Hand-over note, visit to a precision-farming integrator

They equip broadacre grain farms, one site at a time, and want a driverless spot sprayer for weeds on fallow ground. Labour is the reason: nobody wants to drive all night to wet two per cent of a paddock. They load their own maps and weed-detection software, choose tips for each farm, and service everything with hand tools.

Fixed by the farms and their kit:
- Wheel lanes are 3 m apart, centre to centre. The machine treats that 3 m.
- The software switches lanes 0.5 m wide.
- The drive supply is 48 V, which their workshops can test.

Targets:
- Carry 155 kg of liquid fertiliser or the same volume of spray.
- Work at 8 km/h or more, with at least 80 L/ha on treated lanes at 3 bar. The line must stand 4 bar.
- Run 24 h away from any supply.
- No more than 750 kg empty, for the soil's sake.
- Pass a gateway 4.2 m wide and a shed door 2.4 m high, ready to work.
- Clear standing stubble of 0.5 m between the wheel lanes.
- Take a 60 mm ridge under one wheel with all wheels on the ground.
- Climb short banks of 10 degrees, a few metres long, and stand parked on them, full.
- Turn round within 6 m.
- Full and at top speed on level ground, stop within 3 m of detecting a person ahead. Anyone beside it must be able to stop it. ISO 18497 applies.
- One person with a utility vehicle can tow it home dead.

It lives outdoors in dust, sun, herbicide and fertiliser, at up to 45 °C.

Volume is 20 a year. Cost matters in the ordinary way: a middle-priced product.

The maker is a farm-machinery fabricator with cutting, forming, welding, machining and painting in house, and outside suppliers for castings, mouldings, forgings, extrusions, hardening and circuit boards.

**Design reasoning**

**What the soft lane and the bank ask**

I budget 590 kg empty, but adding up the pieces gives about 663 kg. With 155 kg of liquid and 60 kg of fuel that is 878 kg, and I size on that. I estimate the centre of mass at 400 mm ahead of the rear axle and 1030 mm up.

Soft ground at a rolling resistance of 0.08 takes 878 x 9.81 x 0.08 = 690 N. A 10 degree bank adds 1.50 kN, so 2.2 kN for a few seconds.

**Steering with two wheels**

Steered front wheels lose. With a 1390 mm wheelbase, a 3 m track and 45 degrees of lock on the inner wheel, the outer front wheel runs on a circle of 9.2 m. Two driven rear wheels at different speeds, with free castors in front, turn the machine about its own axle. The farthest point, a stop button, then sweeps about 4.8 m.

**Twenty-four hours of energy**

Rolling at 2.67 m/s takes 690 x 2.67 = 1.8 kW at the ground, or about 2.7 kW with losses and controls. Over 24 h that is 65 kWh. A battery of 4.8 kWh weighs 43 kg, so batteries alone would weigh about 580 kg and leave almost nothing for the machine.

A 6 kVA petrol generator feeds an 85 A charger, and one 48 V battery takes the peaks. Sixty kilograms of petrol hold about 720 kWh. At one fifth efficiency and the charger's full 4.8 kW draw, that lasts 30 h. The canopy is a 200 W solar panel: shade first, a top-up second.

**Motors above the dirt**

Each wheel needs 690 x 0.408 / 2 = 141 N m on soft ground and about 445 N m on the bank. A 1.5 kW motor with a 12:1 gearbox gives only 4.8 x 12 x 0.9 = 52 N m at the wheel. A 13 to 52 tooth chain makes the ratio 48:1: 207 N m rated, 518 peak, and 62.5 rpm, which is 9.6 km/h. It also lets the motor sit high and ahead of the axle. At peak the 12B chain pulls 518 / 0.158 = 3.3 kN, against a standard breaking load of 28.9 kN.

The chain's case is the trailing arm: a 6 mm side plate, a welded band, a 50 x 75 mm box spine and a bolted cover. The gearmotor slides on slots and is tensioned from outside by a jack screw.

The axle is S355 and runs in two 32008 taper rollers. Even the 26 mm left between its keyways, taken as a round bar, sees 150 MPa in shear at peak torque, against about 200 at yield. Shims set the end float.

**A deck 3 m wide from 40 mm tube**

The rear cross rail carries roughly 4 kN over 2.87 m, so 1.4 kN m. One 40 x 40 x 3 tube would stand at 300 MPa and pass its 355 MPa yield on a 2 g bump. A second rail 440 mm higher, with webs between, turns that moment into 3.2 kN in each chord, about 11 MPa in the 2 mm top rail.

The rear spring stands 261 mm inboard of the wheel's middle. At the drawn height, squeezed 38 mm at 51 N/mm, it presses with 1.94 kN, so each leg twists sideways with 0.5 kN m. Ties with 4 mm walls take this across the deck. On each side two 6 mm fishplates, over and under, bridge the three outer bearers that cut the ties. At their 40 mm waist, alone, they see 11 kN / 240 mm² = 46 MPa at that height.

**Wheels that follow the ground**

Four wheels on a rigid frame would lift one on a ridge. The rear arms have 65 mm of bump stroke at the spring, 76 mm at the wheel. Suspension pivots are flanged bronze bushes on clamped tubes, greased and sealed by O-rings.

The front wishbones carry castors with 250 mm of trail. Each leg passes inboard of its tyre. A friction washer pressed by an O-ring resists shimmy.

**A boom that gives way**

A fixed boom would take every mound in its welds. This one hangs on parallel links 284 mm long and rides up 30 degrees, about 120 mm. Polyurethane buffers on the stays catch it when it falls back. A second hole in the stay plates holds it high for the road.

Six solenoid nozzles stand at 500 mm pitch, with tips about 737 mm up. A 40 degree fan is 536 mm wide there, so each nozzle covers one lane. Each turret holds three sizes of tip. Size 02 gives about 0.8 L/min at 3 bar, or 99 L/ha at top speed; size 015 would give only 74 L/ha there and is for long runs at 8 km/h. The pump gives 19 L/min.

**Stopping for people**

The front bar lies behind the castors' leading edge, so a contact bumper there would touch too late. Two safety radars, turned 40 degrees outward, watch a field 6 m deep. The spring-applied brakes give 8 x 48 / 0.408 = 941 N a wheel, which stops the full machine at 0.22 g: 0.8 m to react and 1.65 m to brake. A person walking toward it covers 2.5 m meanwhile, and the sum of 4.95 m lies inside the field.

Three stop buttons, a radio stop, the radars and a switch on each brake release go to one safety relay. None passes through the computer.

**How twenty a year are made**

The frame and arms are sawn tube, laser-cut plate and turned bar, welded in jigs and painted. At this volume no casting pattern pays back. Plate joints are therefore flat or simply folded, and hollow sections get crush tubes where bolts pass through. The spray tank is rotationally moulded HDPE, whose tool suits a short run, with fittings spin-welded on. Trays are aluminium, and the spray pipe is stainless steel. Wheels, spring units, gearmotors, bearings, generator, nozzles and the electrics, apart from one driver board, are bought.

**Leads, hoses and the order of work**

Motor leads run in hangers under the deck and down to the arms with slack at the pivots. Battery, charger and motor controllers have keyed, sealed plugs, so the integrator can swap one without rewiring; the charger also has an earth lead on the frame's stud. The boom's hose is bowed to allow for its lift.

The frame is welded and painted first. The rear arms are hung with gearmotor and chain already in them, then get their covers, spring units and wheels; front arms and castors follow. Tanks, generator and most of the electrics drop on from above; then come boom, front bar and canopy. The chain is gauged and sprayed through a plugged hole in the case.

**Check against the brief**

- Track 3 m and 0.5 m lanes: met. Drive supply 48 V: met.
- Liquid, 155 kg: met, with 120 L in a tank that holds 126 L; the drive and brake sums include it, and the four slats under the tank see about 100 MPa at their holes, standing, and 200 on a 2 g bump, against 235 at yield; their fatigue is still to be worked out. A tank 415 mm tall would be full to the brim; this one is 20 mm taller (6 L / 0.31 m²), for the 5% of room that sprayers are given against slopping.
- Speed: met, 9.6 km/h against 8. Rate: met on paper, 99 L/ha against 80. The line at 4 bar: to be tested.
- 24 h: about 30 h of fuel estimated, to be tested. With two per cent of the ground treated, a full tank of spray lasts only about 21 h. For such runs the black caps, which hold size 015 tips, are turned down and the speed is set to 8 km/h: 0.59 L/min each gives 88 L/ha and about 28 h. To find weeds by night the cameras need lamps, which must be added.
- Mass: met at 663 kg of the 750 allowed, though 12% over my own budget.
- Gateway of 4.2 m: met, 3.67 m, or 4.01 m if both castors swing outward when it reverses. Door of 2.4 m: met, 2.12 m to the tallest aerial.
- Stubble: missed beside each rear tyre, where the chain case hangs 200 mm above the ground and flattens a strip about 180 mm wide. The axle itself lies only 408 mm up, and outside the wheels stands the next pass's stubble, so clearing it takes far larger wheels and a new frame to suit them: will the buyer accept the strip? Between the cases the tips keep about 630 mm with both rear wheels at full bump.
- Ridge of 60 mm: met at a crawl, where the frame tilts and no wheel moves more than 30 mm against it. At speed a wheel may need all 60 mm. The rear has 76 mm from the drawn height, but only about 60 mm with full tanks, so the springs' threaded seats must be set for that load and the ride tested; the front has more.
- Banks: met for about 10 s, the controllers' peak time. Long climbs are beyond the rated torque, even on firm ground.
- Parking at 10 degrees: met, 1.88 kN of brake against 1.50.
- Turning within 6 m: met, 4.8 m, or 5.5 m while the castors swing outward at a change of direction.
- Stopping: 2.45 m on level ground, if the rear tyres, left with about 4.7 kN under braking, find a grip of 0.4; to be tested. Down a firm 10 degree slope the brakes alone need up to 8 m, beyond the radars' field, so the site map must cut speed there. A tilt sensor and a speed monitor on the safety relay must enforce that limit whatever the map says, at a speed still to be worked out from the brakes' least torque. The model that follows lacks this sensor, the monitor, the cameras' lamps, the chocks and the tow bar; these and the buyer's answer on the stubble hold up its release.
- Stop by bystanders: met, with a button at each end of the front bar and one on the rear rail. Nothing watches the rear, so it reverses at no more than 1 m/s and only while a hand-held button is pressed.
- ISO 18497: to be assessed.
- Towing: missed, except on level ground, where two eyes and latching brake releases serve. With both latched the machine rolls freely, so two chocks must be packed with it and set first, and downhill a rope can't hold it back. A rigid A-shaped bar, hinged to rise and fall, must take the rope's place, fast to both eyes and to the vehicle before the brakes are released. Still to be worked out are its length, for the vehicle to turn clear of the castors, its joints at the eyes and its strength.
- Heat at 45 °C: the charger rises 430 W / 13 W/K = 33 K, to be tested. Dust, sun and chemicals: to be tested.
- Service with hand tools: the bought units unbolt and unplug; whether pressed-in bushes and bearing cups can be changed on a farm is to be tried.
- Cost: not costed.

design.py (build123d, millimetres) builds the pieces and their assembly, and ends with product, the parts list, where each made piece names the folder of its shop programs. Its other words: bodies: what moves as one, the first standing still; joins: how the copies of a body hold; joints: a tree, each at 0 in the pose drawn; stops: copies that meet at the end of a range; loops: pins that close a linkage; couples: gears, screws, belts and cables; rolls: how it runs on the floor; springs: their two ends; cables: drawn only; order: each copy with the way it comes from, and how far; show: about six seconds of the product at work; along: threaded on before the wire is fixed; carries: the load of its use; yearly: how many are made in a year; spec: the ratings, loads, sizes and flows of such a product; drives: what moves each axis; tools: tool points with their payload. Part 1 of 6:

FILE: design.py
"""Autonomous fallow sprayer: a welded tube frame on two sprung, chain-driven wheels and two sprung castors.

It drives toward -x; the origin is on the ground under the rear axle. Places are given for the right side (+y).
"""

import math

from build123d import *


# ---------------------------------------------------------------- main sizes
TRACK = 3000
TYRE_D, TYRE_W = 816, 275  # LT275/70 R17
CASTOR_D, CASTOR_W = 510, 135
WHEELBASE, TRAIL = 1390, 250
DECK_Z, TOP_Z = 1100, 1540  # top faces of the deck and of the truss
REAR_X, FRONT_X, SIDE_Y = 110, -840, 1435  # middles of the deck's rails
TUBE, WEB = 40, 20

# Stock sections: width, height, wall
HEAVY_TUBE, FRAME_TUBE, LIGHT_TUBE, WEB_TUBE = (TUBE, TUBE, 3), (TUBE, TUBE, 2), (TUBE, TUBE, 1.6), (WEB, WEB, 1.6)
TIE_TUBE, SMALL_TUBE, LEG_TUBE, HEAD_TUBE = (TUBE, TUBE, 4), (25, 25, 1.6), (50, 75, 3), (100, 80, 3)
STAY_TUBE, PIPE = (16, None, 1.6), (21.3, None, 3.7)  # 1/2 in pipe, schedule 80
CAP_T, CLEVIS_GAP, CLEVIS_T = 3, 45, 4
CLEVIS_BEND = 7.5  # inside radius for S355, folded across the grain
EDGE_BREAK = 0.3  # on the cut edges of long plates; short pieces are tumbled

# Metric fasteners: pitch, clearance hole, across flats, head height, height of the lock nut
METRIC = {3: (0.5, 3.4, 5.5, 2, 4), 4: (0.7, 4.5, 7, 2.8, 5), 5: (0.8, 5.5, 8, 3.5, 6.2), 6: (1, 6.6, 10, 4, 7), 8: (1.25, 9, 13, 5.3, 9.2),
          10: (1.5, 11, 16, 6.4, 11.4), 12: (1.75, 12.5, 18, 7.5, 14.4), 16: (2, 16.5, 24, 10, 19.6), 20: (1.5, 21, 30, 12.5, 24)}
CLEAR = {d: row[1] for d, row in METRIC.items()}
CRUSH = {6: 12, 8: 15, 10: 19}  # a crush tube, welded in and dressed flush, lines each bolt hole through a hollow section

V = Vector
X, Y, Z = V(1, 0, 0), V(0, 1, 0), V(0, 0, 1)
HALF = TUBE / 2
DECK_MID, DECK_LOW, TOP_MID = DECK_Z - HALF, DECK_Z - TUBE, TOP_Z - HALF
WHEEL_Y = TRACK / 2


# ---------------------------------------------------------------- placing
def way(degrees):
    """A direction in the side view, from +x toward +z."""
    return V(math.cos(math.radians(degrees)), 0, math.sin(math.radians(degrees)))


def slope(v):
    return math.degrees(math.atan2(v.Z, v.X))


def at(point, z=Z, x=None):
    z = V(z).normalized()
    return Plane(V(point), x_dir=x or (X if abs(z.X) < 0.9 else Z).cross(z).cross(-z), z_dir=z).location


def upright(point, degrees=0):
    """For a flat piece that stands fore and aft: its x turned up by degrees, its z toward the left."""
    return at(point, -Y, way(degrees))


def mirrored(v):
    return V(v.X, -v.Y, v.Z)


def left(place, flat=True):
    """The same piece on the left side: a flat one is turned over, a round one keeps its axis mirrored."""
    p = Plane(place)
    return at(mirrored(p.origin), mirrored(p.z_dir) * (-1 if flat else 1), mirrored(p.x_dir))


def both(*places, flat=True):
    return [left(p, flat) for p in places] + list(places)


def both_round(*places):
    return both(*places, flat=False)


def ring(count, radius, start=0.0):
    return [(radius * math.cos(a), radius * math.sin(a)) for a in (math.radians(start + 360 * k / count) for k in range(count))]


def face(point, normal):
    """A face that a tube butts on."""
    return V(point), V(normal).normalized()


def x_face(x):
    return face(X * x, X)


def y_face(y):
    return face(Y * y, Y)


def z_face(z):
    return face(Z * z, Z)


# ---------------------------------------------------------------- stock forms
class Member:
    """A sawn length of tube on the line a to b. flat: the way that points up on the saw; start, end: the faces that it butts on; holes: (point, way, d), right through, but in a round tube from the point on, through one wall."""

    def __init__(self, section, a, b, flat, start=None, end=None, holes=()):
        a, along = V(a), (V(b) - V(a)).normalized()
        faces = [start or face(a, along), end or face(b, along)]
        self.a, self.b = [a + along * ((p - a).dot(n) / along.dot(n)) for p, n in faces]
        self.plane = p = Plane(self.a, along, V(flat) - along * V(flat).dot(along))
        local = lambda v: V(v.dot(p.x_dir), v.dot(p.y_dir), v.dot(p.z_dir))
        self.section, self.length, self.place = section, (self.b - self.a).length, p.location
        self.cuts = [(math.degrees(math.atan(-n.Y / n.X)), math.degrees(math.atan(-n.Z / n.X))) for n in (local(n) for _, n in faces)]
        self.holes = [(local(V(point) - self.a), local(V(axis)), d) for point, axis, d in holes]

    def side(self, across):
        """The face of this tube that looks along its own +y (1) or -y (-1)."""
        return face(self.a + self.plane.y_dir * (across * self.section[0] / 2), self.plane.y_dir)

    def mitres(self, hand=1):
        return [(mitre, hand * bevel) for mitre, bevel in self.cuts]


class Strip:
    """A strip of sheet folded along the middle line points; its width lies along z. holes: (flat's number, distance from its first corner, z, d)."""

    def __init__(self, points, width, t, radius, holes=(), corner=0):
        self.points, self.width, self.t, self.radius, self.holes, self.corner = [V(*p) for p in points], width, t, radius, holes, corner
        self.ways = [(b - a).normalized() for a, b in zip(self.points, self.points[1:])]
        self.turns = [math.degrees(math.atan2(a.cross(b).Z, a.dot(b))) for a, b in zip(self.ways, self.ways[1:])]


def shifted(points, by, closed=False):
    """A line of straights moved sideways, to its left."""
    points, out = [V(*p) for p in points], []
    for k, p in enumerate(points):
        before = p - points[k - 1] if k or closed else points[1] - p
        after = points[(k + 1) % len(points)] - p if k < len(points) - 1 or closed else before
        m, n = Z.cross(before.normalized()), Z.cross(after.normalized())
        out.append(p + (m + n) * (by / (1 + m.dot(n))))
    return out


def rods(spans, mode=Mode.ADD):
    """Round bars, each (from, to, d)."""
    add([Solid.make_cylinder(d / 2, (V(b) - V(a)).length, Plane(V(a), z_dir=V(b) - V(a))) for a, b, d in spans], mode=mode)


def rod(a, b, d):
    rods([(a, b, d)])


def bores(spans):
    rods(spans, Mode.SUBTRACT)


def bore(a, b, d):
    bores([(a, b, d)])


def block(x, y, z, r=0, about=Axis.Z, mode=Mode.ADD):
    """A box between limits; r rounds the edges that run along about, or all of them if that is None."""
    box = Solid.make_box(x[1] - x[0], y[1] - y[0], z[1] - z[0], Plane((x[0], y[0], z[0])))
    add(box.fillet(r, box.edges().filter_by(about) if about else box.edges()) if r else box, mode=mode)


def outline(points):
    """A face through corners (x, y) or (x, y, radius)."""
    with BuildSketch() as sketch:
        Polygon(*[tuple(p)[:2] for p in points], align=None)
        for x, y, r in (p for p in points if isinstance(p, tuple) and len(p) > 2):
            fillet(min(sketch.vertices(), key=lambda v: math.hypot(v.X - x, v.Y - y)), r)
    return sketch.sketch


def section(profile):
    """Half a section (radius, z), to be revolved about z."""
    return Plane.XZ * outline(profile).face()


def hexagon(flats, z0, z1, mode=Mode.ADD):
    corners = [V(x, y, z0) for x, y in ring(6, flats / math.sqrt(3))]
    add(Solid.extrude(Face(Wire.make_polygon(corners)), (0, 0, z1 - z0)), mode=mode)


def sawn(member, hand=1):
    w, h, wall = member.section
    with BuildPart() as tube:
        with BuildSketch(Plane.YZ.offset(-2 * w)):
            if h:
                RectangleRounded(w, h, 2 * wall)
                RectangleRounded(w - 2 * wall, h - 2 * wall, wall, mode=Mode.SUBTRACT)
            else:
                Circle(w / 2)
                Circle(w / 2 - wall, mode=Mode.SUBTRACT)
        extrude(amount=member.length + 4 * w)
        for x, keep, (mitre, bevel) in zip((0, member.length), (Keep.TOP, Keep.BOTTOM), member.mitres(hand)):
            split(bisect_by=Plane((x, 0, 0), z_dir=(1, -math.tan(math.radians(mitre)), -math.tan(math.radians(bevel)))), keep=keep)
        if member.holes:
            bores([(point - axis * (w if h else 0), point + axis * w, d) for point, axis, d in member.holes])
    return tube.part


def plate(corners, t, holes=(), slots=()):
    """Flat sheet, centred on z = 0. holes: (x, y, d); slots: (x, y, width, travel, degrees)."""
    with BuildPart() as sheet:
        with BuildSketch():
            add(outline(corners))
            for size in sorted({d for _, _, d in holes}):
                with Locations(*[(x, y) for x, y, d in holes if d == size]):
                    Circle(size / 2, mode=Mode.SUBTRACT)
            for x, y, d, travel, degrees in slots:
                with Locations((x, y)):
                    SlotCenterToCenter(travel, d, rotation=degrees, mode=Mode.SUBTRACT)
        extrude(amount=t / 2, both=True)
    return sheet.part


def oblong(w, h, r, x=0, y=0):
    return [(x + i * w / 2, y + j * h / 2, r) for i, j in ((-1, -1), (1, -1), (1, 1), (-1, 1))]


def folded(strip):
    t, rims = strip.t, []
    for hand in (-1, 1):
        radii = [(), *((strip.radius + t * (turn * hand < 0),) for turn in strip.turns), ()]
        rims.append([(p.X, p.Y, *r) for p, r in zip(shifted(strip.points, hand * t / 2), radii)])
    with BuildPart() as sheet:
        extrude(outline(rims[0] + rims[1][::-1]), amount=strip.width / 2, both=True)
        if strip.corner:
            tips = [p + Z * (z * strip.width / 2) for p in (strip.points[0], strip.points[-1]) for z in (-1, 1)]
            fillet([e for e in sheet.edges() if any((e.center() - p).length < 0.01 for p in tips)], strip.corner)
        for k, far, z, d in strip.holes:
            point, normal = strip.points[k] + strip.ways[k] * far + Z * z, Z.cross(strip.ways[k])
            bore(point - normal * t, point + normal * t, d)
    return sheet.part


def turned(profile):
    with BuildPart() as piece:
        revolve(section(profile), Axis.Z)
    return piece.part


def sleeve(outer, inner, length, edge=0.5):
    """The half section of a plain sleeve with broken edges."""
    r, R = inner / 2, outer / 2
    return [(r + edge, 0), (R - edge, 0), (R, edge), (R, length - edge), (R - edge, length), (r + edge, length), (r, length - edge), (r, edge)]


def clevis(gap, t, radius, width, reach, d):
    """A U with its back on x = 0 and its pin along y at x = reach."""
    y, tip = (gap + t) / 2, reach + width / 2
    return Strip([(tip, y), (t / 2, y), (t / 2, -y), (tip, -y)], width, t, radius, [(0, width / 2, 0, d), (2, reach - t / 2, 0, d)], width / 2 - 3)


def clevis_at(pin, out, reach):
    """A clevis that opens toward out, with its pin across the machine."""
    return at(pin - out * reach, out.cross(Y), out)


# ---------------------------------------------------------------- frame
CASE_Y, BEARER_Y, GEN_BEARER_Y, TIE_X = 1265, (655, 1055), 255, -375  # CASE_Y: inner face of the rear arm's side plate
SPRING_Y = CASE_Y - CLEVIS_T - CLEVIS_GAP / 2  # the rear spring's lower clevis lies against that plate
BEARER_HOLES_X = CRADLE_FRONT_BOLT_X, STAND_FRONT_X, STAND_REAR_X, CRADLE_REAR_BOLT_X = -565, -460, -50, 10
BOX_MOUNT_X, GEN_MOUNT_X, BATTERY_BOLT_X = (-770, -600), (-470, -40), (-780, -540)
TRUSS_POST_Y, MAST_Y, MAST_BRACE = 640, 340, ((1000, DECK_Z), (360, 1480))
DIAGONAL_FOOT_X, OUTRIGGER_X, FRONT_POST_Z = -805, -1470, 1335
FRONT_BAR_Z, CANOPY_Y, FOOT_HOLES = 1125, 330, (-40, 40)
REAR_FACE, FRONT_FACE, INNER_Y = REAR_X + HALF, FRONT_X - HALF, SIDE_Y - HALF
WEB_LOW, WEB_HIGH = DECK_Z + 14, TOP_Z - TUBE - 14


def bearer(y, holes, tube=FRAME_TUBE):
    return Member(tube, (FRONT_X + HALF, y, DECK_MID), (REAR_X - HALF, y, DECK_MID), Z, holes=[((x, y, DECK_MID), Z, CRUSH[d]) for x, d in holes])


def tie(y0, y1):
    return Member(TIE_TUBE, (TIE_X, y0 + HALF, DECK_MID), (TIE_X, y1 - HALF, DECK_MID), Z)


def top_rail(x, y):
    feet = [((x, s * CANOPY_Y + dy, TOP_MID), X, CRUSH[6]) for s in (-1, 1) for dy in FOOT_HOLES]
    return Member(FRAME_TUBE, (x, -y, TOP_MID), (x, y, TOP_MID), X, face((x, -y, TOP_MID), Y + Z), face((x, y, TOP_MID), Y - Z), feet)


CORNER_REAR, CORNER_FRONT = V(REAR_X, SIDE_Y, DECK_MID), V(FRONT_X, SIDE_Y, DECK_MID)
SIDE_RAIL = Member(HEAVY_TUBE, CORNER_FRONT, CORNER_REAR, Z, face(CORNER_FRONT, X + Y), face(CORNER_REAR, X - Y))
CROSS_RAIL = Member(HEAVY_TUBE, mirrored(CORNER_REAR), CORNER_REAR, Z, face(mirrored(CORNER_REAR), X + Y), face(CORNER_REAR, X - Y))
SPRING_BEARER = bearer(SPRING_Y, [(x, 8) for x in BATTERY_BOLT_X], HEAVY_TUBE)
DECK_BEARER = bearer(BEARER_Y[0], [(x, 8) for x in BEARER_HOLES_X])
GENERATOR_BEARER = bearer(GEN_BEARER_Y, [(x, 6) for x in BOX_MOUNT_X] + [(x, 8) for x in GEN_MOUNT_X], HEAVY_TUBE)
LEG_TIE, SHORT_TIE, LONG_TIE, MIDDLE_TIE = tie(SPRING_Y, SIDE_Y), tie(BEARER_Y[1], SPRING_Y), tie(GEN_BEARER_Y, BEARER_Y[0]), tie(-GEN_BEARER_Y, GEN_BEARER_Y)
REAR_POST = Member(FRAME_TUBE, (REAR_X, SIDE_Y, TOP_MID), (REAR_X, SIDE_Y, DECK_Z), X, face((REAR_X, SIDE_Y, TOP_MID), Y - Z))
TOP_RAIL = top_rail(REAR_X, SIDE_Y)
TRUSS_POST = Member(WEB_TUBE, (REAR_X, 0, DECK_Z), (REAR_X, 0, TOP_Z - TUBE), X)
OUTER_WEB = Member(WEB_TUBE, (REAR_X, INNER_Y, WEB_LOW), (REAR_X, TRUSS_POST_Y + WEB / 2, WEB_HIGH), X, y_face(INNER_Y), y_face(TRUSS_POST_Y + WEB / 2))
INNER_WEB = Member(WEB_TUBE, (REAR_X, WEB / 2, WEB_LOW), (REAR_X, TRUSS_POST_Y - WEB / 2, WEB_HIGH), X, y_face(WEB / 2), y_face(TRUSS_POST_Y - WEB / 2))
SIDE_DIAGONAL = Member(HEAVY_TUBE, (DIAGONAL_FOOT_X, SIDE_Y, DECK_Z), (REAR_X - HALF, SIDE_Y, TOP_MID - 5), -Y, z_face(DECK_Z), x_face(REAR_X - HALF))
MAST_POST = Member(FRAME_TUBE, (FRONT_X, MAST_Y, DECK_Z), (FRONT_X, MAST_Y, TOP_MID), X, end=face((FRONT_X, MAST_Y, TOP_MID), Y - Z))
MAST_FOOT_Y = MAST_Y - 40
MAST_RAIL = Member(FRAME_TUBE, (FRONT_X, -MAST_Y, TOP_MID), (FRONT_X, MAST_Y, TOP_MID), X, face((FRONT_X, -MAST_Y, TOP_MID), Y + Z), face((FRONT_X, MAST_Y, TOP_MID), Y - Z),
                   [((FRONT_X, s * (MAST_FOOT_Y - dy), TOP_MID), X, CRUSH[6]) for s in (-1, 1) for dy in (0, 80)])
MAST_DIAGONAL = Member(WEB_TUBE, *[(FRONT_X, y, z) for y, z in MAST_BRACE], X, z_face(DECK_Z), y_face(MAST_Y + HALF))
OUTRIGGER_TIP = V(OUTRIGGER_X, BEARER_Y[1], DECK_MID)
OUTRIGGER = Member(FRAME_TUBE, (FRONT_FACE, BEARER_Y[1], DECK_MID), OUTRIGGER_TIP, Y, end=face(OUTRIGGER_TIP, X - Z))
FRONT_POST = Member(FRAME_TUBE, OUTRIGGER_TIP, (OUTRIGGER_X, BEARER_Y[1], FRONT_POST_Z), Y, face(OUTRIGGER_TIP, X - Z), holes=[((OUTRIGGER_X, BEARER_Y[1], FRONT_BAR_Z), X, CRUSH[10])])
STAY_ENDS = V(OUTRIGGER_X + HALF, BEARER_Y[1], FRONT_POST_Z - 15), V(FRONT_FACE, MAST_Y, TOP_MID - 35)
FRONT_STAY = Member(STAY_TUBE, *STAY_ENDS, X.cross(STAY_ENDS[1] - STAY_ENDS[0]), x_face(OUTRIGGER_X + HALF), x_face(FRONT_FACE))

# Rear legs: a V of two struts under each side rail
REAR_PIVOT = V(-650, 0, 770)
PAD, PAD_T, STRUT_X, STRUT_SHORT, BRACE_SHORT = (110, 85), 6, -790, 42, 72
LEG_Y, LEG_TOP = SIDE_Y + HALF - LEG_TUBE[1] / 2, DECK_LOW - PAD_T
PAD_Y = SIDE_Y + HALF - PAD[1] / 2 + 4
# Two fishplates, over and under the ties, take the leg's sideways moment into the deck. They are welded all along, and bridge the three bearers that cut the ties where it is large
FISHPLATE_WAIST_Y, FISHPLATE_END_Y, FISHPLATE_NOSE, FISHPLATE_TIP = BEARER_Y[1] + HALF, 550, 60, 20
TOW_EYE, TOW_EYE_T, TOW_HOLE = [(-30, -30, 29), (20, -30, 20), (100, -14, 6), (100, 14, 6), (20, 30, 20), (-30, 30, 29)], 8, 28  # lapped under the front rail
TOW_EYE_X = FRONT_FACE - 35
LEG_WAY = (V(STRUT_X, 0, LEG_TOP) - REAR_PIVOT).normalized()
LEG_FOOT = REAR_PIVOT + Y * LEG_Y
LEG_STRUT = Member(LEG_TUBE, LEG_FOOT + LEG_WAY * STRUT_SHORT, (STRUT_X, LEG_Y, LEG_TOP), -Y, end=z_face(LEG_TOP))
LEG_BRACE = Member(LEG_TUBE, LEG_FOOT + LEG_WAY * BRACE_SHORT, (TIE_X, LEG_Y, LEG_TOP), -Y, LEG_STRUT.side(-1), z_face(LEG_TOP))
LEG_CHEEK, LEG_CHEEK_T = [(-38, -38, 30), (60, -85, 8), (95, -85, 8), (135, 16, 8), (50, 16), (28, 38, 15), (-38, 38, 30)], 6

# Suspension pivots: flanged cast bronze bushes 25 x 32 x 25 (ISO 4379) on a tube that an M16 bolt clamps
BUSH_BORE, BUSH_D, BUSH_L, BUSH_FLANGE, BUSH_FLANGE_T, PIVOT_PLAY = 25, 32, 25, 38, 4, 0.5
# A nipple fills the room between each pair of bushes. The grease leaves by their grooves and under an O-ring, squeezed 15%, that lies round each flange and shuts the gap
PIVOT_SEAL, NIPPLE_D, NIPPLE_DEEP, SLEEVE_NIPPLE_Z = (37.5, 5.3), 6, 5.5, 60
PIVOT_TUBE_D, PIVOT_TUBE_BORE, SLEEVE_D = BUSH_BORE - 0.06, 17, 48
BUSH_ROOM, FORK_PLAY = BUSH_FLANGE_T + PIVOT_PLAY, 0.4  # each tube is so much shorter than its fork is wide; the bolt draws the fork in on it

# ---------------------------------------------------------------- rear arm: a closed chain case with a box spine
AXLE = V(0, 0, TYRE_D / 2)
CASE_SLOPE, CASE_R, CASE_NOSE = -19, 188, [(-744, 188), (-853, 19), (-843, -112), (-776, -188)]
CASE_T, BAND_W, BAND_T, COVER_T, CASE_LAND = 6, 80, 3, 2, 5
CASE_OUT, COVER_Y = CASE_Y + CASE_T, CASE_Y - BAND_W
CASE_PLANE = Plane(upright(AXLE, CASE_SLOPE))
CASE_FLAT = CASE_R * math.tan(math.pi / 8)
CASE_OUTLINE = [(CASE_R, CASE_FLAT), (CASE_FLAT, CASE_R), *CASE_NOSE, (CASE_FLAT, -CASE_R), (CASE_R, -CASE_FLAT)]
BAND_LINE = [(p.X, p.Y) for p in shifted(CASE_OUTLINE, BAND_T / 2, closed=True)]
BAND_SEAMS = (CASE_R - BAND_T / 2, 0), tuple((a + b) / 2 for a, b in zip(*BAND_LINE[3:5]))
TOP_BAND = Strip([BAND_SEAMS[0], *BAND_LINE[:4], BAND_SEAMS[1]], BAND_W, BAND_T, BAND_T)
INSPECTION, DRAIN = (410, 25), (825, 8)  # along the case's floor, diameter: a plugged hole to gauge and spray the chain through, and a drain
BOTTOM_BAND = Strip([BAND_SEAMS[1], *BAND_LINE[4:], BAND_SEAMS[0]], BAND_W, BAND_T, BAND_T, [(2, far, 0, d) for far, d in (INSPECTION, DRAIN)])
STANDOFFS = [*ring(8, 184, 22.5)[:2], *ring(8, 184, 22.5)[-2:], (-240, 0), (-220, 168), (-500, 130), (-514, -168), (-824, -32), (-750, -155)]
STANDOFF_D, STANDOFF_THREAD = 16, 18
ARM_CHEEK_Y, ARM_CHEEK_T, ARM_CHEEK = 1475, 8, [(-36, -36, 28), (60, -70, 20), (250, -32, 8), (250, 32, 8), (-36, 36, 28)]
REAR_PIVOT_L = ARM_CHEEK_Y - CASE_OUT
SLEEVE_L = REAR_PIVOT_L - 2 * BUSH_ROOM
HOUSING_D, HOUSING_SPIGOT, HOUSING_L = 90, 84, 200
SPINE_SLOPE = slope(AXLE - REAR_PIVOT) + math.degrees(math.asin((HOUSING_D + LEG_TUBE[0]) / 2 / (AXLE - REAR_PIVOT).length))
SPINE_FROM, SPINE_TO, ARM_TIE_AT = 50, 830, 190
SPINE = Member(LEG_TUBE, *[REAR_PIVOT + Y * (CASE_OUT + LEG_TUBE[1] / 2) + way(SPINE_SLOPE) * far for far in (SPINE_FROM, SPINE_TO)], -Y)
HOLD_DOWN_AT = (120, 440, 780)  # along the spine, which is welded over them: holes that hold the side plate down while its edges are chamfered
ARM_TIE = Member(LEG_TUBE, *[REAR_PIVOT + way(SPINE_SLOPE) * ARM_TIE_AT + Y * y for y in (CASE_OUT + LEG_TUBE[1], ARM_CHEEK_Y)], way(SPINE_SLOPE))
COLLAR, COLLAR_T = [(-140, 50, 8), (-52, -62, 30), (52, -62, 30), (82, 50, 8), (82, 89, 6), (-140, 89, 6)], 6  # ties the axle's housing to the spine
GUSSET, GUSSET_T, GUSSET_GAP = [(0, 6), (6, 0), (72, 0), (72, 8), (16, 38), (14, 80), (0, 80)], 6, 28  # two ribs in the case carry the spring's clevis

# Live axle in two 32008 taper rollers with 50 x 68 x 8 lip seals; lengths run outward from the side plate's inner face
# The castle nut, at 250 N m, clamps hub, cones, shims and spacer against the axle's shoulder. Spacer and shims go on before the inner cone, over the axle's inner end, which pilots them
# Bearings: bore, outside, width, cup width, cup angle, corner radius
AXLE_BEARING, CASTOR_BEARING, SWIVEL_BEARING = (40, 68, 19, 14.5, 14, 1), (30, 55, 17, 13, 16, 1), (35, 55, 14, 11.5, 11, 0.6)
AXLE_SEAL, CASTOR_SEAL, SEAL_GAP = (50, 68, 8), (40, 55, 7), 4
CONE_IN = AXLE_SEAL[2] + SEAL_GAP
AXLE_SEAT_DEPTH = CONE_IN + AXLE_BEARING[2]
# Shims and spacer stand 0.15 over the cups' shoulders and the nut squeezes them by 0.09. The pack is made up between 1 and 1.9, in steps of 0.05, for 0.03 to 0.08 of end float
SPACER_L, SHIMS = 137, (40.1, 50, 1.15)  # DIN 988: bore, outside, pack
SPACER_END = AXLE_SEAT_DEPTH + SHIMS[2] + SPACER_L
AXLE_SHOULDER = SPACER_END + AXLE_BEARING[2]
AXLE_END, AXLE_THREAD_END, AXLE_THREAD, HUB_SEAT, FLANGE_SEAT, SPLIT_PIN = -76, -42, 24, 36, 44, (-66, 4)
AXLE_KEY, PINION_KEY = (10, 8, 50, 5, -14.5), (10, 8, 36, 5, -18.5)  # DIN 6885 A: width, height, length, depth in the shaft, middle
FLANGE_D, FLANGE_T, WHEEL_SPIGOT, SPIGOT_H, WHEEL_PCD, WHEEL_STUDS = 175, 16, 106, 8, 139.7, 6  # 6 x 139.7 light-truck wheel
STUD_HOLE, STUD_L, WHEEL_NUT_AF, WHEEL_NUT_H, DRIVE_SEAT, CASTOR_NUT_SEAT = 14, 48, 21, 17, 5.5, 3.4  # M12 x 1.5 studs; depths of the 60 degree seats in the two rims
FLANGE_AT = WHEEL_Y - FLANGE_T - CASE_Y
HUB_FLANGE_D, HUB_FLANGE_T, HUB_SPIGOT, HUB_END, HUB_PCD, HUB_BOLTS = 115, 14, 60, -43, 90, 6
AXLE_WASHER = (25, 60, 8)  # DIN 6340, hardened: it bridges the hub's bore and bears on its whole end

# Chain 12B-1, 13 and 52 teeth
PITCH, ROLLER, LINKS, TEETH, TOOTH_W, CHAIN_W, CHAIN_H, CHAIN_AT, CHAIN_SLOPE = 19.05, 12.07, 110, (13, 52), 11.1, (11.7, 19), (16, 12.9), -33, 165
PITCH_R = [PITCH / 2 / math.sin(math.pi / n) for n in TEETH]
CENTRES = 700
for _ in range(8):
    CHAIN_LEAN = math.asin((PITCH_R[1] - PITCH_R[0]) / CENTRES)
    CENTRES = PITCH * (LINKS - sum(TEETH) / 2 - (TEETH[1] - TEETH[0]) * CHAIN_LEAN / math.pi) / 2 / math.cos(CHAIN_LEAN)
CHAIN_RUN, CHAIN_WRAP = CENTRES * math.cos(CHAIN_LEAN) / PITCH, TEETH[1] * (0.5 + CHAIN_LEAN / math.pi)  # in pitches
PINION = AXLE + way(CHAIN_SLOPE) * CENTRES
PINION_PHASE = CHAIN_SLOPE - 90 + math.degrees(CHAIN_LEAN)
SPROCKET_PHASE = PINION_PHASE + CHAIN_RUN * 360 / TEETH[1]

# Gearmotor: 48 V, 1.5 kW, 3000 rpm, 12:1; lengths run outward from its flange
GEAR_RATIO, MOTOR_NM, MOTOR_PEAK_NM, MOTOR_RPM, EFFICIENCY = 12, 4.8, 12, 3000, 0.9
BRAKE_NM, REVERSE_SPEED = 8, 1  # full, the brakes stop it at 0.22 g and hold it on 12 degrees; it would rear at 0.38 g. The controllers limit reversing to so many m/s
GEAR_FLANGE, GEAR_FLANGE_T, GEAR_BOLTS, GEAR_PILOT, GEAR_SHAFT, GEAR_SHOULDER = 160, 18, 124, 80, 35, 45
TAKE_UP, SLACKEN = 24, 4  # the gearmotor's travel from where a new chain is taut: 2.3% of wear, or more than a pair of links
NUT_BAR_W, NUT_BAR_T, JACK_LUG, JACK_HIGH, JACK_L = 22, 10, (32, 22, 12), 10, 55
RELEASE_AT, RELEASE_D, RELEASE_L, BRAKE_L = -36, 8, 56, 27  # the brake's hand release
RELEASE_SWITCH, RELEASE_LOBE = (20, 10, 6.4), 3  # a lobe on its shaft holds a switch shut only while the brake is free to apply
GEAR_L, MOTOR_END, COVER_END, MOTOR_D, FIN_D, FINS, END_COVER_D = 115, 255, 297, 130, 154, 24, 100
TERMINAL_AT, TERMINAL_BOX, TERMINAL_SPAN = 112, 84, (140, 265)
MOTOR_LEADS = {"Motor gland": (14, -18, 229), "Brake gland": (8, 8, 251), "Release gland": (5, 20, 227)}  # diameter; its gland on the terminal box, from the middle and outward
MOTOR_GLAND_H, ELBOW_OUT, ELBOW_L, ELBOW_LOW = 22, 14, 24, 15
PINION_HUB, PINION_L, END_PLATE_D, END_PLATE_T = 58, 39, 48, 6  # the key drives; the end plate's screw goes in with threadlocker
CHAIN_BACK, CHAIN_UP = way(CHAIN_SLOPE - 180), way(CHAIN_SLOPE - 90)
GEARMOTOR = at(PINION + Y * CASE_OUT, Y, CHAIN_BACK)
GEAR_HOLES = ring(4, GEAR_BOLTS / math.sqrt(2), 45)
JACK_TIP, JACK_LUG_AT = PINION + Y * (CASE_OUT + JACK_HIGH) + CHAIN_BACK * (GEAR_FLANGE / 2), SLACKEN + 2

# ---------------------------------------------------------------- front arm and castor
FRONT_PIVOT, ARM_Y, INNER_PIVOT_Y = V(-905, 0, 1070), SIDE_Y, 1160
SWIVEL, CASTOR_AXLE = V(-WHEELBASE - TRAIL, WHEEL_Y, 0), V(-WHEELBASE, 0, CASTOR_D / 2)
SWIVEL_D, SWIVEL_Z, SWIVEL_L = 68, 728, 94
NOSE_X, NOSE_T, NOSE_Z, EAR_T, EAR_Z = SWIVEL.X + 40, 8, (757, 806), 6, (748, 802)
NOSE = [(-28, 728, 5), (72, 728, 5), (72, 785, 5), (28, 838, 5), (-28, 838, 5)]  # inward from the swivel, height
BLOCK, BLOCK_L, PIVOT_REACH = 50, 56, FRONT_FACE - FRONT_PIVOT.X
FRONT_PIVOT_L = BLOCK_L + 2 * BUSH_ROOM
KNEE, HORN_SLOPE, HORN_L, UPRIGHT_ON = V(-1075, ARM_Y, 1190), 53, 165, 65
NOSE_FACE, NOSE_LOW, NOSE_HIGH = x_face(NOSE_X + NOSE_T), *[V(NOSE_X + NOSE_T, WHEEL_Y, z) for z in NOSE_Z]
ARM_SLOPE = slope(FRONT_PIVOT - NOSE_LOW)
BLOCK_FRONT, BLOCK_TOP = FRONT_PIVOT - way(ARM_SLOPE) * (BLOCK / 2), FRONT_PIVOT + way(ARM_SLOPE + 90) * (BLOCK / 2)
KNEE_FACE = face(KNEE, way(HORN_SLOPE) + way(slope(KNEE - NOSE_HIGH)))
LOWER_TUBE = Member(FRAME_TUBE, NOSE_LOW, BLOCK_FRONT + Y * ARM_Y, -Y, NOSE_FACE, face(BLOCK_FRONT, way(ARM_SLOPE)))
INNER_TUBE = Member(HEAVY_TUBE, NOSE_LOW - Y * 46, BLOCK_FRONT + Y * INNER_PIVOT_Y, -Y, NOSE_FACE, face(BLOCK_FRONT, way(ARM_SLOPE)))
UPPER_TUBE = Member(FRAME_TUBE, NOSE_HIGH, KNEE, -Y, NOSE_FACE, KNEE_FACE)
HORN = Member(FRAME_TUBE, KNEE, KNEE + way(HORN_SLOPE) * HORN_L, -Y, KNEE_FACE)
ARM_UPRIGHT = Member(FRAME_TUBE, BLOCK_TOP + Y * ARM_Y, KNEE + way(HORN_SLOPE) * UPRIGHT_ON, -Y, face(BLOCK_TOP, way(ARM_SLOPE + 90)), HORN.side(-1))
KNEE_PLATE = [(14, 12, 4), (14, -14, 4), (34, -80, 4), (58, -80, 4), (125, -14, 4), (125, 12, 4)]  # from the knee, along the horn
PIVOT_CLEVIS = clevis(FRONT_PIVOT_L, 6, 8, SLEEVE_D, PIVOT_REACH, CLEAR[16])

SPINDLE_D, CONE_SPAN, SWIVEL_THREAD, STUB_THREAD = CASTOR_SEAL[0], 80, 41, 30  # two taper rollers, back to back: 32907 in the swivel, 32006 in the hub
CONE_PLAY, CUP_FIT, BUSH_FIT = 0.016, 0.04, 0.045  # shafts g6, so that the cones slide on by hand and follow their nuts, housings P7, bronze bushes s6 in H7
CASTOR_SEAT = CASTOR_SEAL[2] + SEAL_GAP
HEAD_Z, HEAD_OUT, HEAD_IN, HEAD_MITRE = 640, 26, 115, 45
HEAD_LOW = HEAD_Z - HEAD_TUBE[0] / 2
SPINDLE_FOOT = HEAD_LOW - 4
SWIVEL_SHANK = SWIVEL_Z + CASTOR_SEAT - SPINDLE_FOOT
HEAD_SLANT = face(SWIVEL + V(0, -HEAD_IN, HEAD_Z), Z * math.tan(math.radians(HEAD_MITRE)) - Y)
CASTOR_HEAD = Member(HEAD_TUBE, SWIVEL + V(0, HEAD_OUT, HEAD_Z), HEAD_SLANT[0], X, end=HEAD_SLANT, holes=[(SWIVEL + Z * HEAD_Z, Z, SPINDLE_D)])
SHANK_Y, SHANK_PAST, STUB_SHANK = WHEEL_Y - 122, 45, 125
SHANK_TOP, SHANK_AXLE = V(SWIVEL.X, SHANK_Y, HEAD_LOW), CASTOR_AXLE + Y * SHANK_Y
SHANK_WAY = (SHANK_AXLE - SHANK_TOP).normalized()
CASTOR_SHANK = Member(LEG_TUBE, SHANK_TOP, SHANK_AXLE + SHANK_WAY * SHANK_PAST, -Y, z_face(HEAD_LOW), holes=[(SHANK_AXLE, Y, SPINDLE_D)])
CASTOR_GUSSET, CASTOR_GUSSET_T, CASTOR_GUSSET_X = [(8, 0), (54, 0), (54, 5), (5, 56), (0, 56), (0, 8)], 6, SWIVEL.X + 20  # in the corner between head and shank: outward, down
STUB_Y = SHANK_Y - LEG_TUBE[1] / 2 - 5.5
CASTOR_HUB_Y, CASTOR_FACE, CASTOR_DISC_T, CASTOR_PCD, CASTOR_STUDS = STUB_Y + STUB_SHANK - CASTOR_SEAT, 55, 4, 114.3, 5  # 5 x 114.3 trailer wheel
FRICTION_T, SWIVEL_WASHER_T, RING_BORE, RING_CORD, RING_GAP = 3, 5, 56, 4, 3.2  # an O-ring, squeezed 20%, presses the friction washer against shimmy

# ---------------------------------------------------------------- coil-over units, from the body's eye
SHOCK_L, SHOCK_EYE, CLEVIS_REACH, SPRING_D, SPRING_SPAN = 365, 34, 35, 66, (68, 310)
SHOCK_EYE_W = 44  # over the eye's sleeve, which goes into a folded and painted clevis with 0.3 to 1.4 of play
SHOCK_TOP, SHOCK_DROOP, SHOCK_BUMP, SPRING_WIRE = 225, {"Rear": 30, "Front": 20}, {"Rear": 65, "Front": 55}, {"Rear": 10, "Front": 10.5}  # strokes
SPRING_COILS, SPRING_FREE = 11, {"Rear": 280, "Front": 267}  # 242 long as fitted; the front ones bear the doubled lever of castors that swing round in reverse
SPRING_RATE = {end: round(79300 * wire ** 4 / (8 * (SPRING_D - wire) ** 3 * SPRING_COILS)) for end, wire in SPRING_WIRE.items()}
CLEVIS = clevis(CLEVIS_GAP, CLEVIS_T, CLEVIS_BEND, 36, CLEVIS_REACH, CLEAR[12])
SPRING_GUSSET, SPRING_GUSSET_T = [(CLEVIS.width / 2, 3), (CLEVIS.width / 2, -58), (150, -58, 4), (150, -42, 4)], 6  # from the front spring's pin, along the side diagonal


def meets(point, along, centre, radius):
    """Where a line leaves the circle round a centre."""
    near = (centre - point).dot(along)
    return point + along * (near + math.sqrt(radius ** 2 - (point + along * near - centre).length ** 2))


REAR_SHOCK_TOP = V(10, SPRING_Y, DECK_LOW - CLEVIS_REACH)
REAR_SHOCK_EYE = meets(AXLE + Y * SPRING_Y + way(CASE_SLOPE + 90) * (CASE_R + CLEVIS_REACH), way(CASE_SLOPE), REAR_SHOCK_TOP, SHOCK_L)
FRONT_SHOCK_EYE = KNEE + way(HORN_SLOPE) * (HORN_L + CAP_T + CLEVIS_REACH)
DIAGONAL_UP = SIDE_DIAGONAL.plane.y_dir
FRONT_SHOCK_TOP = meets(SIDE_DIAGONAL.a + DIAGONAL_UP * (HALF + CLEVIS_REACH), SIDE_DIAGONAL.plane.x_dir, FRONT_SHOCK_EYE, SHOCK_L)
SHOCK_ENDS = {"Rear": (REAR_SHOCK_TOP, REAR_SHOCK_EYE), "Front": (FRONT_SHOCK_TOP, FRONT_SHOCK_EYE)}
SHOCK_AT = {end: at(top, eye - top, Y.cross(eye - top).normalized()) for end, (top, eye) in SHOCK_ENDS.items()}

# ---------------------------------------------------------------- boom on its parallel links
BOOM_X, BOOM_Z, BOOM_TOP, BOOM_FOOT_Y = 405, 835, 1310, 985
LINK_Z, LINK_DROP, LINK_TAIL, BRACE_PIVOT_Y, STUB_L = (DECK_MID, 1505), 215, 20, 1020, 105
LINK_X = REAR_FACE + CLEVIS_REACH
LINK = V(BOOM_X - HALF - CLEVIS_REACH - LINK_X, 0, -LINK_DROP)
LINK_WAY, LINK_UP = LINK.normalized(), way(slope(LINK) + 90)
LOW_PIVOT, HIGH_PIVOT = [V(LINK_X, 0, z) for z in LINK_Z]
LINK_BUSH_BORE, LINK_BUSH_D, LINK_BUSH_FLANGE, LINK_SPAN = 16, 20, 26, 43.2  # two flanged bushes in each eye
LINK_SPACER_L = CLEVIS_GAP - 0.7  # they turn on a steel spacer, which the bolt clamps in the clevis at 50 N m, and keep 1.1 of end play for the scatter of the weldments


def link_bush(tube):
    r, R, rim, flange, length = LINK_BUSH_BORE / 2, LINK_BUSH_D / 2 + 0.05, LINK_BUSH_FLANGE / 2, (LINK_SPAN - tube[0]) / 2, LINK_SPAN / 2 - 0.3
    return [(r + 0.5, 0), (rim - 0.5, 0), (rim, 0.5), (rim, flange), (R, flange), (R, length - 0.5), (R - 0.5, length), (r + 0.5, length), (r, length - 0.5), (r, 0.5)]


LINK_BUSH, UPPER_BUSH = link_bush(LIGHT_TUBE), link_bush(SMALL_TUBE)


def link(tube, pivot, length, pins):
    return Member(tube, pivot - LINK_WAY * LINK_TAIL, pivot + LINK_WAY * length, -Y, holes=[(pivot + LINK_WAY * far, Y, LINK_BUSH_D) for far in pins])


UPPER_LINK = link(SMALL_TUBE, HIGH_PIVOT + Y * SIDE_Y, LINK.length + LINK_TAIL, (0, LINK.length))
LOWER_LINK = link(LIGHT_TUBE, LOW_PIVOT + Y * SIDE_Y, LINK.length + LINK_TAIL, (0, LINK.length))
LINK_STUB = link(LIGHT_TUBE, LOW_PIVOT + Y * BRACE_PIVOT_Y, STUB_L - LINK_TAIL, (0,))
LINK_BRACE = Member(LIGHT_TUBE, LOW_PIVOT + LINK_WAY * 60 + Y * (BRACE_PIVOT_Y + HALF), LOW_PIVOT + LINK_WAY * (LINK.length - 58) + Y * INNER_Y, LINK_UP, y_face(BRACE_PIVOT_Y + HALF), y_face(INNER_Y))
NOZZLES, NOZZLE_PITCH, JUNCTION_BOLTS = 6, 500, (-185, -55)
NOZZLE_Y = [NOZZLE_PITCH * (k - (NOZZLES - 1) / 2) for k in range(NOZZLES)]
BOOM_BAR = Member(LIGHT_TUBE, (BOOM_X, -INNER_Y, BOOM_Z), (BOOM_X, INNER_Y, BOOM_Z), X, holes=[((BOOM_X, y, BOOM_Z), X, CRUSH[6]) for y in JUNCTION_BOLTS])
BOOM_POST = Member(LIGHT_TUBE, (BOOM_X, SIDE_Y, BOOM_Z - HALF), (BOOM_X, SIDE_Y, BOOM_TOP), X)
BOOM_DIAGONAL = Member(LIGHT_TUBE, (BOOM_X, BOOM_FOOT_Y, BOOM_Z + HALF), (BOOM_X, INNER_Y, BOOM_TOP - 32), X, z_face(BOOM_Z + HALF), y_face(INNER_Y))
PIPE_X, PIPE_END, TEE_SOCKET, TEE_L, FEED_HOLE, BRACKET_T = 480, 1825, 14, 48, 9.5, 6
SPRAY_PIPE = Member(PIPE, (PIPE_X, TEE_SOCKET, BOOM_Z), (PIPE_X, PIPE_END, BOOM_Z), X, holes=[((PIPE_X, y, BOOM_Z), -Z, FEED_HOLE) for y in NOZZLE_Y if y > 0])
TURRET, TURRET_R, CAP_L = V(30, 0, -48), 28, 20  # from the pipe's middle
STAY_PLATE_T, STAY_PLATE_Z, STAY_HOLES, STAY_OUT, STAY_EYE_AT, STAY_EYE_UP, STAY_Y = 6, (1280, 1460), (1305, 1360), 24, 65, 48, SIDE_Y - 12
TEE_WAY, JUNCTION = way(135), (22, 150, 34)
STAY_TOP = V(REAR_FACE + STAY_OUT, STAY_Y, STAY_HOLES[0])
STAY_ARM, BOOM_LIFT = LINK_WAY * STAY_EYE_AT + LINK_UP * STAY_EYE_UP, 30
STAY_EYE = LOW_PIVOT + Y * STAY_Y + STAY_ARM
STAY_WAY, STAY_L, STAY_ROD, STAY_TAIL = (STAY_EYE - STAY_TOP).normalized(), (STAY_EYE - STAY_TOP).length, 335, 22
STAY_STROKE = round(STAY_L - (LOW_PIVOT + Y * STAY_Y + STAY_ARM.rotate(Axis.Y, -BOOM_LIFT) - STAY_TOP).length)
TRUNNION_D, TRUNNION_L, TRUNNION_FLATS, TRUNNION_HOLE, JOURNAL_D, JOURNAL_L = 22, 24, 16, (14, 8.5), 12, STAY_PLATE_T + 0.4
BUFFER_D, BUFFER_BORE, BUFFER_FREE, BUFFER_L, BUFFER_WASHER_T = 20, 8.5, 32, 30, 2  # a spring under each stay's top nut catches the boom when it falls back
BUFFER_STACK = BUFFER_L + 2 * BUFFER_WASHER_T

# ---------------------------------------------------------------- front bar, stop boxes, cameras, radars
BAR_X, BAR_Y, TIP_TURN, TIP_L, CAMERA_Y, CAMERA_TILT = OUTRIGGER_X - TUBE, 1650, 35, 135, 130, 55
BAR_END, TIP_WAY = V(BAR_X, BAR_Y, FRONT_BAR_Z), Y.rotate(Axis.Z, -TIP_TURN)
FRONT_BAR = Member(LIGHT_TUBE, mirrored(BAR_END), BAR_END, Z, face(mirrored(BAR_END), mirrored(Y + TIP_WAY)), face(BAR_END, Y + TIP_WAY),
                   [((BAR_X, s * BEARER_Y[1], FRONT_BAR_Z), X, CRUSH[10]) for s in (-1, 1)])
BAR_TIP = Member(LIGHT_TUBE, BAR_END, BAR_END + TIP_WAY * TIP_L, Z, face(BAR_END, Y + TIP_WAY))
STOP_BOX, STOP_DEEP, STOP_LID, STOP_SCREW, STOP_Y, STOP_PLATE_T = 96, 75, 25, 36, -690, 3
STOP_GLAND, TIP_FRONT = V(25, -STOP_BOX / 2, 20), Z.cross(TIP_WAY)
TIP_STOP = BAR_END + TIP_WAY * (TIP_L - 30) + TIP_FRONT * (HALF + STOP_PLATE_T)
STOP_AT = [at(p, out, Z.cross(out)) for p, out in ((V(REAR_FACE + STOP_PLATE_T, STOP_Y, DECK_MID), X), (mirrored(TIP_STOP), mirrored(TIP_FRONT)), (TIP_STOP, TIP_FRONT))]
RESET_SEAT, RESET_DEEP = V(-STOP_BOX / 2, 0, STOP_GLAND.Z), 20  # in the outer wall of the box on the right tip, so that it is pressed from beside the machine's path
# Two radars, each 100 degrees wide and turned outward, watch all that lies ahead of the bar
RADAR, RADAR_Y, RADAR_UP, RADAR_TURN, RADAR_PLUG, RADAR_PLATE_T, RADAR_FOOT = (90, 36), 60, 95, 40, 14, 4, 44
RADAR_SCREWS = [(x, y) for x in (-30, 30) for y in (-30, 30)]
RADAR_LOOK, RADAR_SIDE = [v.rotate(Axis.Z, -RADAR_TURN) for v in (-X, Y)]
RADAR_MIDDLE = V(BAR_X, RADAR_Y, FRONT_BAR_Z + HALF + RADAR_UP)
RADAR_AT = at(RADAR_MIDDLE + RADAR_LOOK * (RADAR_PLATE_T / 2), RADAR_LOOK, RADAR_SIDE)
CAMERA_BRACKET = Strip([(18, 1.5), (-45, 1.5), (-45 - 75 * math.cos(math.radians(90 - CAMERA_TILT)), 1.5 + 75 * math.sin(math.radians(90 - CAMERA_TILT)))], 50, 3, 3,
                       [(1, 48, z, CLEAR[5]) for z in (-15, 15)], 5)

# ---------------------------------------------------------------- canopy and aerials
PANEL, PANEL_Z, PANEL_WALL, PANEL_LIP = (1320, 800, 35), 1780, 2, 28
PANEL_X = REAR_FACE - PANEL[0] / 2
POST, FOOT_T = SMALL_TUBE[0], 5
CANOPY_POST = Member(SMALL_TUBE, (REAR_FACE - POST / 2, CANOPY_Y, TOP_Z), (REAR_FACE - POST / 2, CANOPY_Y, PANEL_Z), X)
HOOP_X, HOOP_BOLT_Y = FRONT_FACE + POST / 2, PANEL[1] / 2 - 16

HOOP_POST = Member(SMALL_TUBE, (HOOP_X, MAST_Y, TOP_Z), (HOOP_X, MAST_Y, PANEL_Z - POST), X)
HOOP_BAR = Member(SMALL_TUBE, (HOOP_X, -PANEL[1] / 2, PANEL_Z - POST / 2), (HOOP_X, PANEL[1] / 2, PANEL_Z - POST / 2), X,
                  holes=[((HOOP_X, s * HOOP_BOLT_Y, PANEL_Z - POST / 2), Z, CRUSH[6]) for s in (-1, 1)])
CRUSH_M6, CRUSH_M8, CRUSH_M10, HOOP_CRUSH = [Member((CRUSH[d], None, (CRUSH[d] - d - 1) / 2), (0, 0, 0), X * length, Z) for d, length in ((6, TUBE), (8, TUBE), (10, TUBE), (6, POST))]
RIVET_NUT, PANEL_GROOVES = (9, 11), (6, 27)  # the nuts are set in the panel's frame from outside
EDGE_BOLT_Z, AERIAL_OUT, AERIAL_T = PANEL_Z + 16, 22, 2
AERIALS = [(-505, -1, 195), (-545, 1, 195), (-500, 1, 305), (-1155, -1, 58), (110, 1, 230)]  # x, side, height
AERIAL_BRACKET = Strip([(AERIAL_T / 2, -14), (AERIAL_T / 2, 22), (AERIAL_OUT + 13, 22)], 26, AERIAL_T, AERIAL_T, [(0, 14, 0, CLEAR[6]), (1, AERIAL_OUT - AERIAL_T / 2, 0, CLEAR[10])], 4)
AERIAL_AT = [at((x, s * PANEL[1] / 2, EDGE_BOLT_Z), X * s, Y * s) for x, s, _ in AERIALS]
AERIAL_FEET = [V(x, s * (PANEL[1] / 2 + AERIAL_OUT), EDGE_BOLT_Z + 22 + AERIAL_T / 2) for x, s, _ in AERIALS]

# ---------------------------------------------------------------- tanks
TANK, TANK_STEP_Z, TANK_STEP, TANK_R, TANK_WALL = (660, 490, 435), 195, 7, (75, 55, 45), 5  # radii: corners, top, bottom
CRADLE_X, CRADLE_TOP, CRADLE_FOOT_T, SLAT, SLAT_T = (-600, 45), 1242, 4, 60, 5
TANK_AT = V(-280, -sum(BEARER_Y) / 2, CRADLE_TOP + SLAT_T)
NECK, NECK_D, NECK_BORE, NECK_H, LID_D, LID_H = (205, -10), 72, 50, 24, 88, 22
SENDER, SENDER_D, SENDER_HOLE, SENDER_PCD, SENDER_T = (-85, 325), 70, 44, 54, 5  # SAE five-hole flange
SENDER_BOSS, GASKET_T, GASKET_GAP, SENDER_BORE = 10, 2, 1.6, 38  # the gasket is squeezed 20%
SUMP, SUMP_SLOPE = (100, 300, 12), 12
SLAT_X, INSERT_Y, INSERT_HOLE, INSERT_D = (-520, -370, -190, -40), 130, 16, 30
OUTLET, OUTLET_HOLE, FILLER, RETURN_AT = V(0, 0, -SUMP[2]), 25, (-120, 300), 17
CORNER_LUG, CORNER_LUG_Z, FLOAT_ARM, WELD_NUT = 62, (54, 88), 370, (14, 6.5)
SUCTION_HOSE, PRESSURE_HOSE, FUEL_HOSE = 25, 19, 12  # outside; bores 19, 13 and 6. Each tail is drawn with its hose's end pushed on
CRADLE_Z = CRADLE_TOP - POST / 2
CRADLE_CORNERS = [V(x, -y, CRADLE_Z) for x in CRADLE_X for y in BEARER_Y]
CRADLE_SIDE = Member(SMALL_TUBE, CRADLE_CORNERS[0], CRADLE_CORNERS[2], Z, face(CRADLE_CORNERS[0], X + Y), face(CRADLE_CORNERS[2], X - Y))
CRADLE_END = Member(SMALL_TUBE, CRADLE_CORNERS[3], CRADLE_CORNERS[2], Z, face(CRADLE_CORNERS[3], X + Y), face(CRADLE_CORNERS[2], X - Y))
CRADLE_LEG = Member(SMALL_TUBE, (0, 0, DECK_Z + CRADLE_FOOT_T), (0, 0, CRADLE_TOP - POST), X)
CRADLE_BOLT = CRADLE_FRONT_BOLT_X - CRADLE_X[0]

FUEL, FUEL_R, FUEL_WALL, STAND_H, STAND_T, STAND_FOOT = (430, 580, 345), 55, 5, 90, 3, 22
FUEL_AT = V((STAND_FRONT_X + STAND_REAR_X) / 2, 905, DECK_Z + STAND_H)
FUEL_NECK, FUEL_NECK_D, FUEL_NECK_H, FUEL_CAP_D, FUEL_CAP_H, FUEL_TAP = (60, -65), 110, 35, 130, 42, (-80, -200)
FUEL_NECK_BORE, FUEL_VALVE = 96, (42, 78, 100)  # from the pickup's axis: the valve's body, and the tip of its tail
FUEL_FEET, FUEL_FOOT = (-150, 150), (68, 60, 8)  # two moulded feet stand in holes of the stand
STAND_HALF = (STAND_REAR_X - STAND_FRONT_X) / 2 - STAND_FOOT
STAND = Strip([(-STAND_HALF - STAND_FOOT - 18, STAND_T / 2), (-STAND_HALF, STAND_T / 2), (-STAND_HALF, STAND_H - STAND_T / 2), (STAND_HALF, STAND_H - STAND_T / 2),
               (STAND_HALF, STAND_T / 2), (STAND_HALF + STAND_FOOT + 18, STAND_T / 2)], FUEL[1] - 10, STAND_T, 4,
              [(k, far, FUEL_AT.Y - y, CLEAR[8]) for k, far in ((0, 18), (4, STAND_FOOT)) for y in BEARER_Y] + [(2, STAND_HALF, y, FUEL_FOOT[0] + 7) for y in FUEL_FEET])
STRAP_W, STRAP_T, RATCHET_T, SPARE_STRAP_Y = 35, 1.5, 3, 1150
FUEL_STRAP_X = [FUEL_AT.X + s * 138 for s in (1, -1)]  # either strap holds the tank alone
STRAP_BAR_D = 25  # the straps turn round two tubes under the stand's ends, clear of its cut edges
STRAP_BAR = Member((STRAP_BAR_D, None, 3), X * (6 - STAND_HALF), X * (STAND_HALF - 6), Z)
STRAP_BAR_Y = (STRAP_BAR_D - FUEL[1]) / 2 - RATCHET_T, (FUEL[1] - STRAP_BAR_D) / 2
SPOOL_D, SPOOL_Z, TANK_RATCHET_Z, SPARE_RATCHET_Z = 16, -12, 70, DECK_Z + 18

# ---------------------------------------------------------------- generator, pump and electrics
CAGE_X, CAGE_Y, CAGE_Z, CAGE_R, CAGE_D, GEN_FOOT_H, CRANK = (-530, 10), 385, (1162, 1650), 60, 25, 38, (-165, 1320)
EXHAUST, FUEL_INLET, EARTH_AT, EARTH_FLANGE = (-450, 120), V(FUEL_AT.X + FUEL_TAP[0], 425, 1515), V(TIE_X, 470, DECK_Z), 1
STARTER_POLES = [V(-30, y, CAGE_Z[0] + 175) for y in (178, 302)]
TRAY_T, TRAY_X, TRAY_Y = 3, (-818, -500), (-280, SPRING_Y + HALF)
TRAY_TOP = DECK_Z + TRAY_T
PUMP_AT, STRAINER_AT, REGULATOR_AT = V(STAND_FRONT_X, -790, TRAY_TOP), V(-85, -720, TRAY_TOP), V(CRADLE_REAR_BOLT_X, BEARER_Y[1], DECK_Z)
PUMP_FEET, STRAINER_FEET = [(x, y) for x in (-40, 40) for y in (-42, 42)], [(-42, -16), (-42, 16)]
SMALL_TRAY_W, BOWL_HOLE = 120, 58  # pump and strainer each have a tray, one on either side of the fishplate; the strainer's bowl comes out downward
VALVE_SLOPE, VALVE_BALL, VALVE_L, VALVE_BOSS, VALVE_TAB_T = -10, 32, 75, 18, 6
VALVE_AT = V(REAR_FACE + 35, 15, DECK_MID - 8)
UNITS = {"Motor controller": ((140, 125, 60), [(-735, 490), (-580, 490)]), "Battery": ((300, 380, 270), [(-660, 1015)])}
UNIT_FOOT = 18
# The charger hangs on the front of the mast, in the canopy's shade and far from battery and petrol. Two fans blow into its fins: 13 W/K, so 33 K for a loss of 430 W
CHARGER, CHARGER_FINS, CHARGER_LUG = (300, 200, 70), (29, 10, 3, 40), (30, 5)  # fins: count, pitch, thickness, height
CHARGER_FEET = [(i * (CHARGER[0] / 2 - UNIT_FOOT), j * (CHARGER[1] / 2 - UNIT_FOOT)) for i in (-1, 1) for j in (-1, 1)]
CHARGER_AT = at((FRONT_FACE - CHARGER_LUG[1], 0, TOP_MID), -X, -Y)
FAN, FAN_T, FAN_HUB, FAN_X, FAN_Z = 120, 25, 44, (-75, 75), CHARGER[2] + CHARGER_FINS[3]
LEAD_X, RETURN_X, FEED_X, HANGER_DEEP = -292, -200, 50, 32  # motor leads, return and pressure hose lie in hangers under the bearers
HANGERS = {LEAD_X: (-BEARER_Y[1], -BEARER_Y[0], -GEN_BEARER_Y, BEARER_Y[1]), RETURN_X: (-BEARER_Y[0], -GEN_BEARER_Y, GEN_BEARER_Y, BEARER_Y[0]), FEED_X: (-GEN_BEARER_Y, GEN_BEARER_Y)}
HANGER = Strip([(HANGER_DEEP, 22), (1, 22), (1, -22), (HANGER_DEEP, -22)], 25, 2, 4)
BOX, BOX_WALL, BOX_LID, BOX_MOUNT_H, BOSS_H, GEAR_PLATE_T = (310, 620, 150), 4, 22, 20, 12, 4
BOX_AT = V(-715, 0, TRAY_TOP + BOX_MOUNT_H)
BOX_FLOOR = BOX_WALL + BOSS_H + GEAR_PLATE_T
BOX_BOSSES = [(x - BOX_AT.X, s * GEN_BEARER_Y) for s in (-1, 1) for x in BOX_MOUNT_X]
PLATE_SCREWS, LID_SCREWS = [(x, y) for x in (-132, 132) for y in (-215, 215)], [(x, y) for x in (-144, 144) for y in (-299, 299)]
GLAND_Z = (70, 108)
GLANDS = {"battery plus": (1, -50, 1), "battery minus": (1, -50, 0), "left plus": (1, -10, 1), "left minus": (1, -10, 0), "right plus": (1, 30, 1), "right minus": (1, 30, 0)}  # wall (left, front, right), along it, row
BOX_SOCKETS = {"drive bus": (1, 70, 1), "pressure": (1, 70, 0), "stop line": (1, 110, 1), "starter": (1, 110, 0), "right release": (1, -85, 0),
               "pump": (-1, -45, 0), "sender": (-1, 55, 1), "valves": (-1, 105, 0), "rear stop": (-1, 55, 0), "left release": (-1, 5, 0),
               "left stop": (0, -250, 0), "left camera": (0, -190, 0), "left radar": (0, -130, 0), "right radar": (0, 130, 0), "right camera": (0, 190, 0), "right stop": (0, 250, 0),
               "stub aerial": (0, -240, 1), "left aerial": (0, -200, 1), "solar": (0, 100, 1), "right aerial": (0, 140, 1), "tall aerial": (0, 180, 1), "stop aerial": (0, 220, 1), "solar out": (0, 260, 1)}
ENTRIES, ENTRY_D, GLAND_D = {**GLANDS, **BOX_SOCKETS, "sounder": (0, -100, 1)}, 16, 20
SIGNAL, POWER, SOCKET_H, SOCKET_IN, PLUG_H = 16, 24, 14, 8, 40  # keyed, sealed connectors, by the thread of their coupling ring
PLUG_D = {"Signal plug": SIGNAL, "Power plug": POWER, "Three-pole plug": POWER}
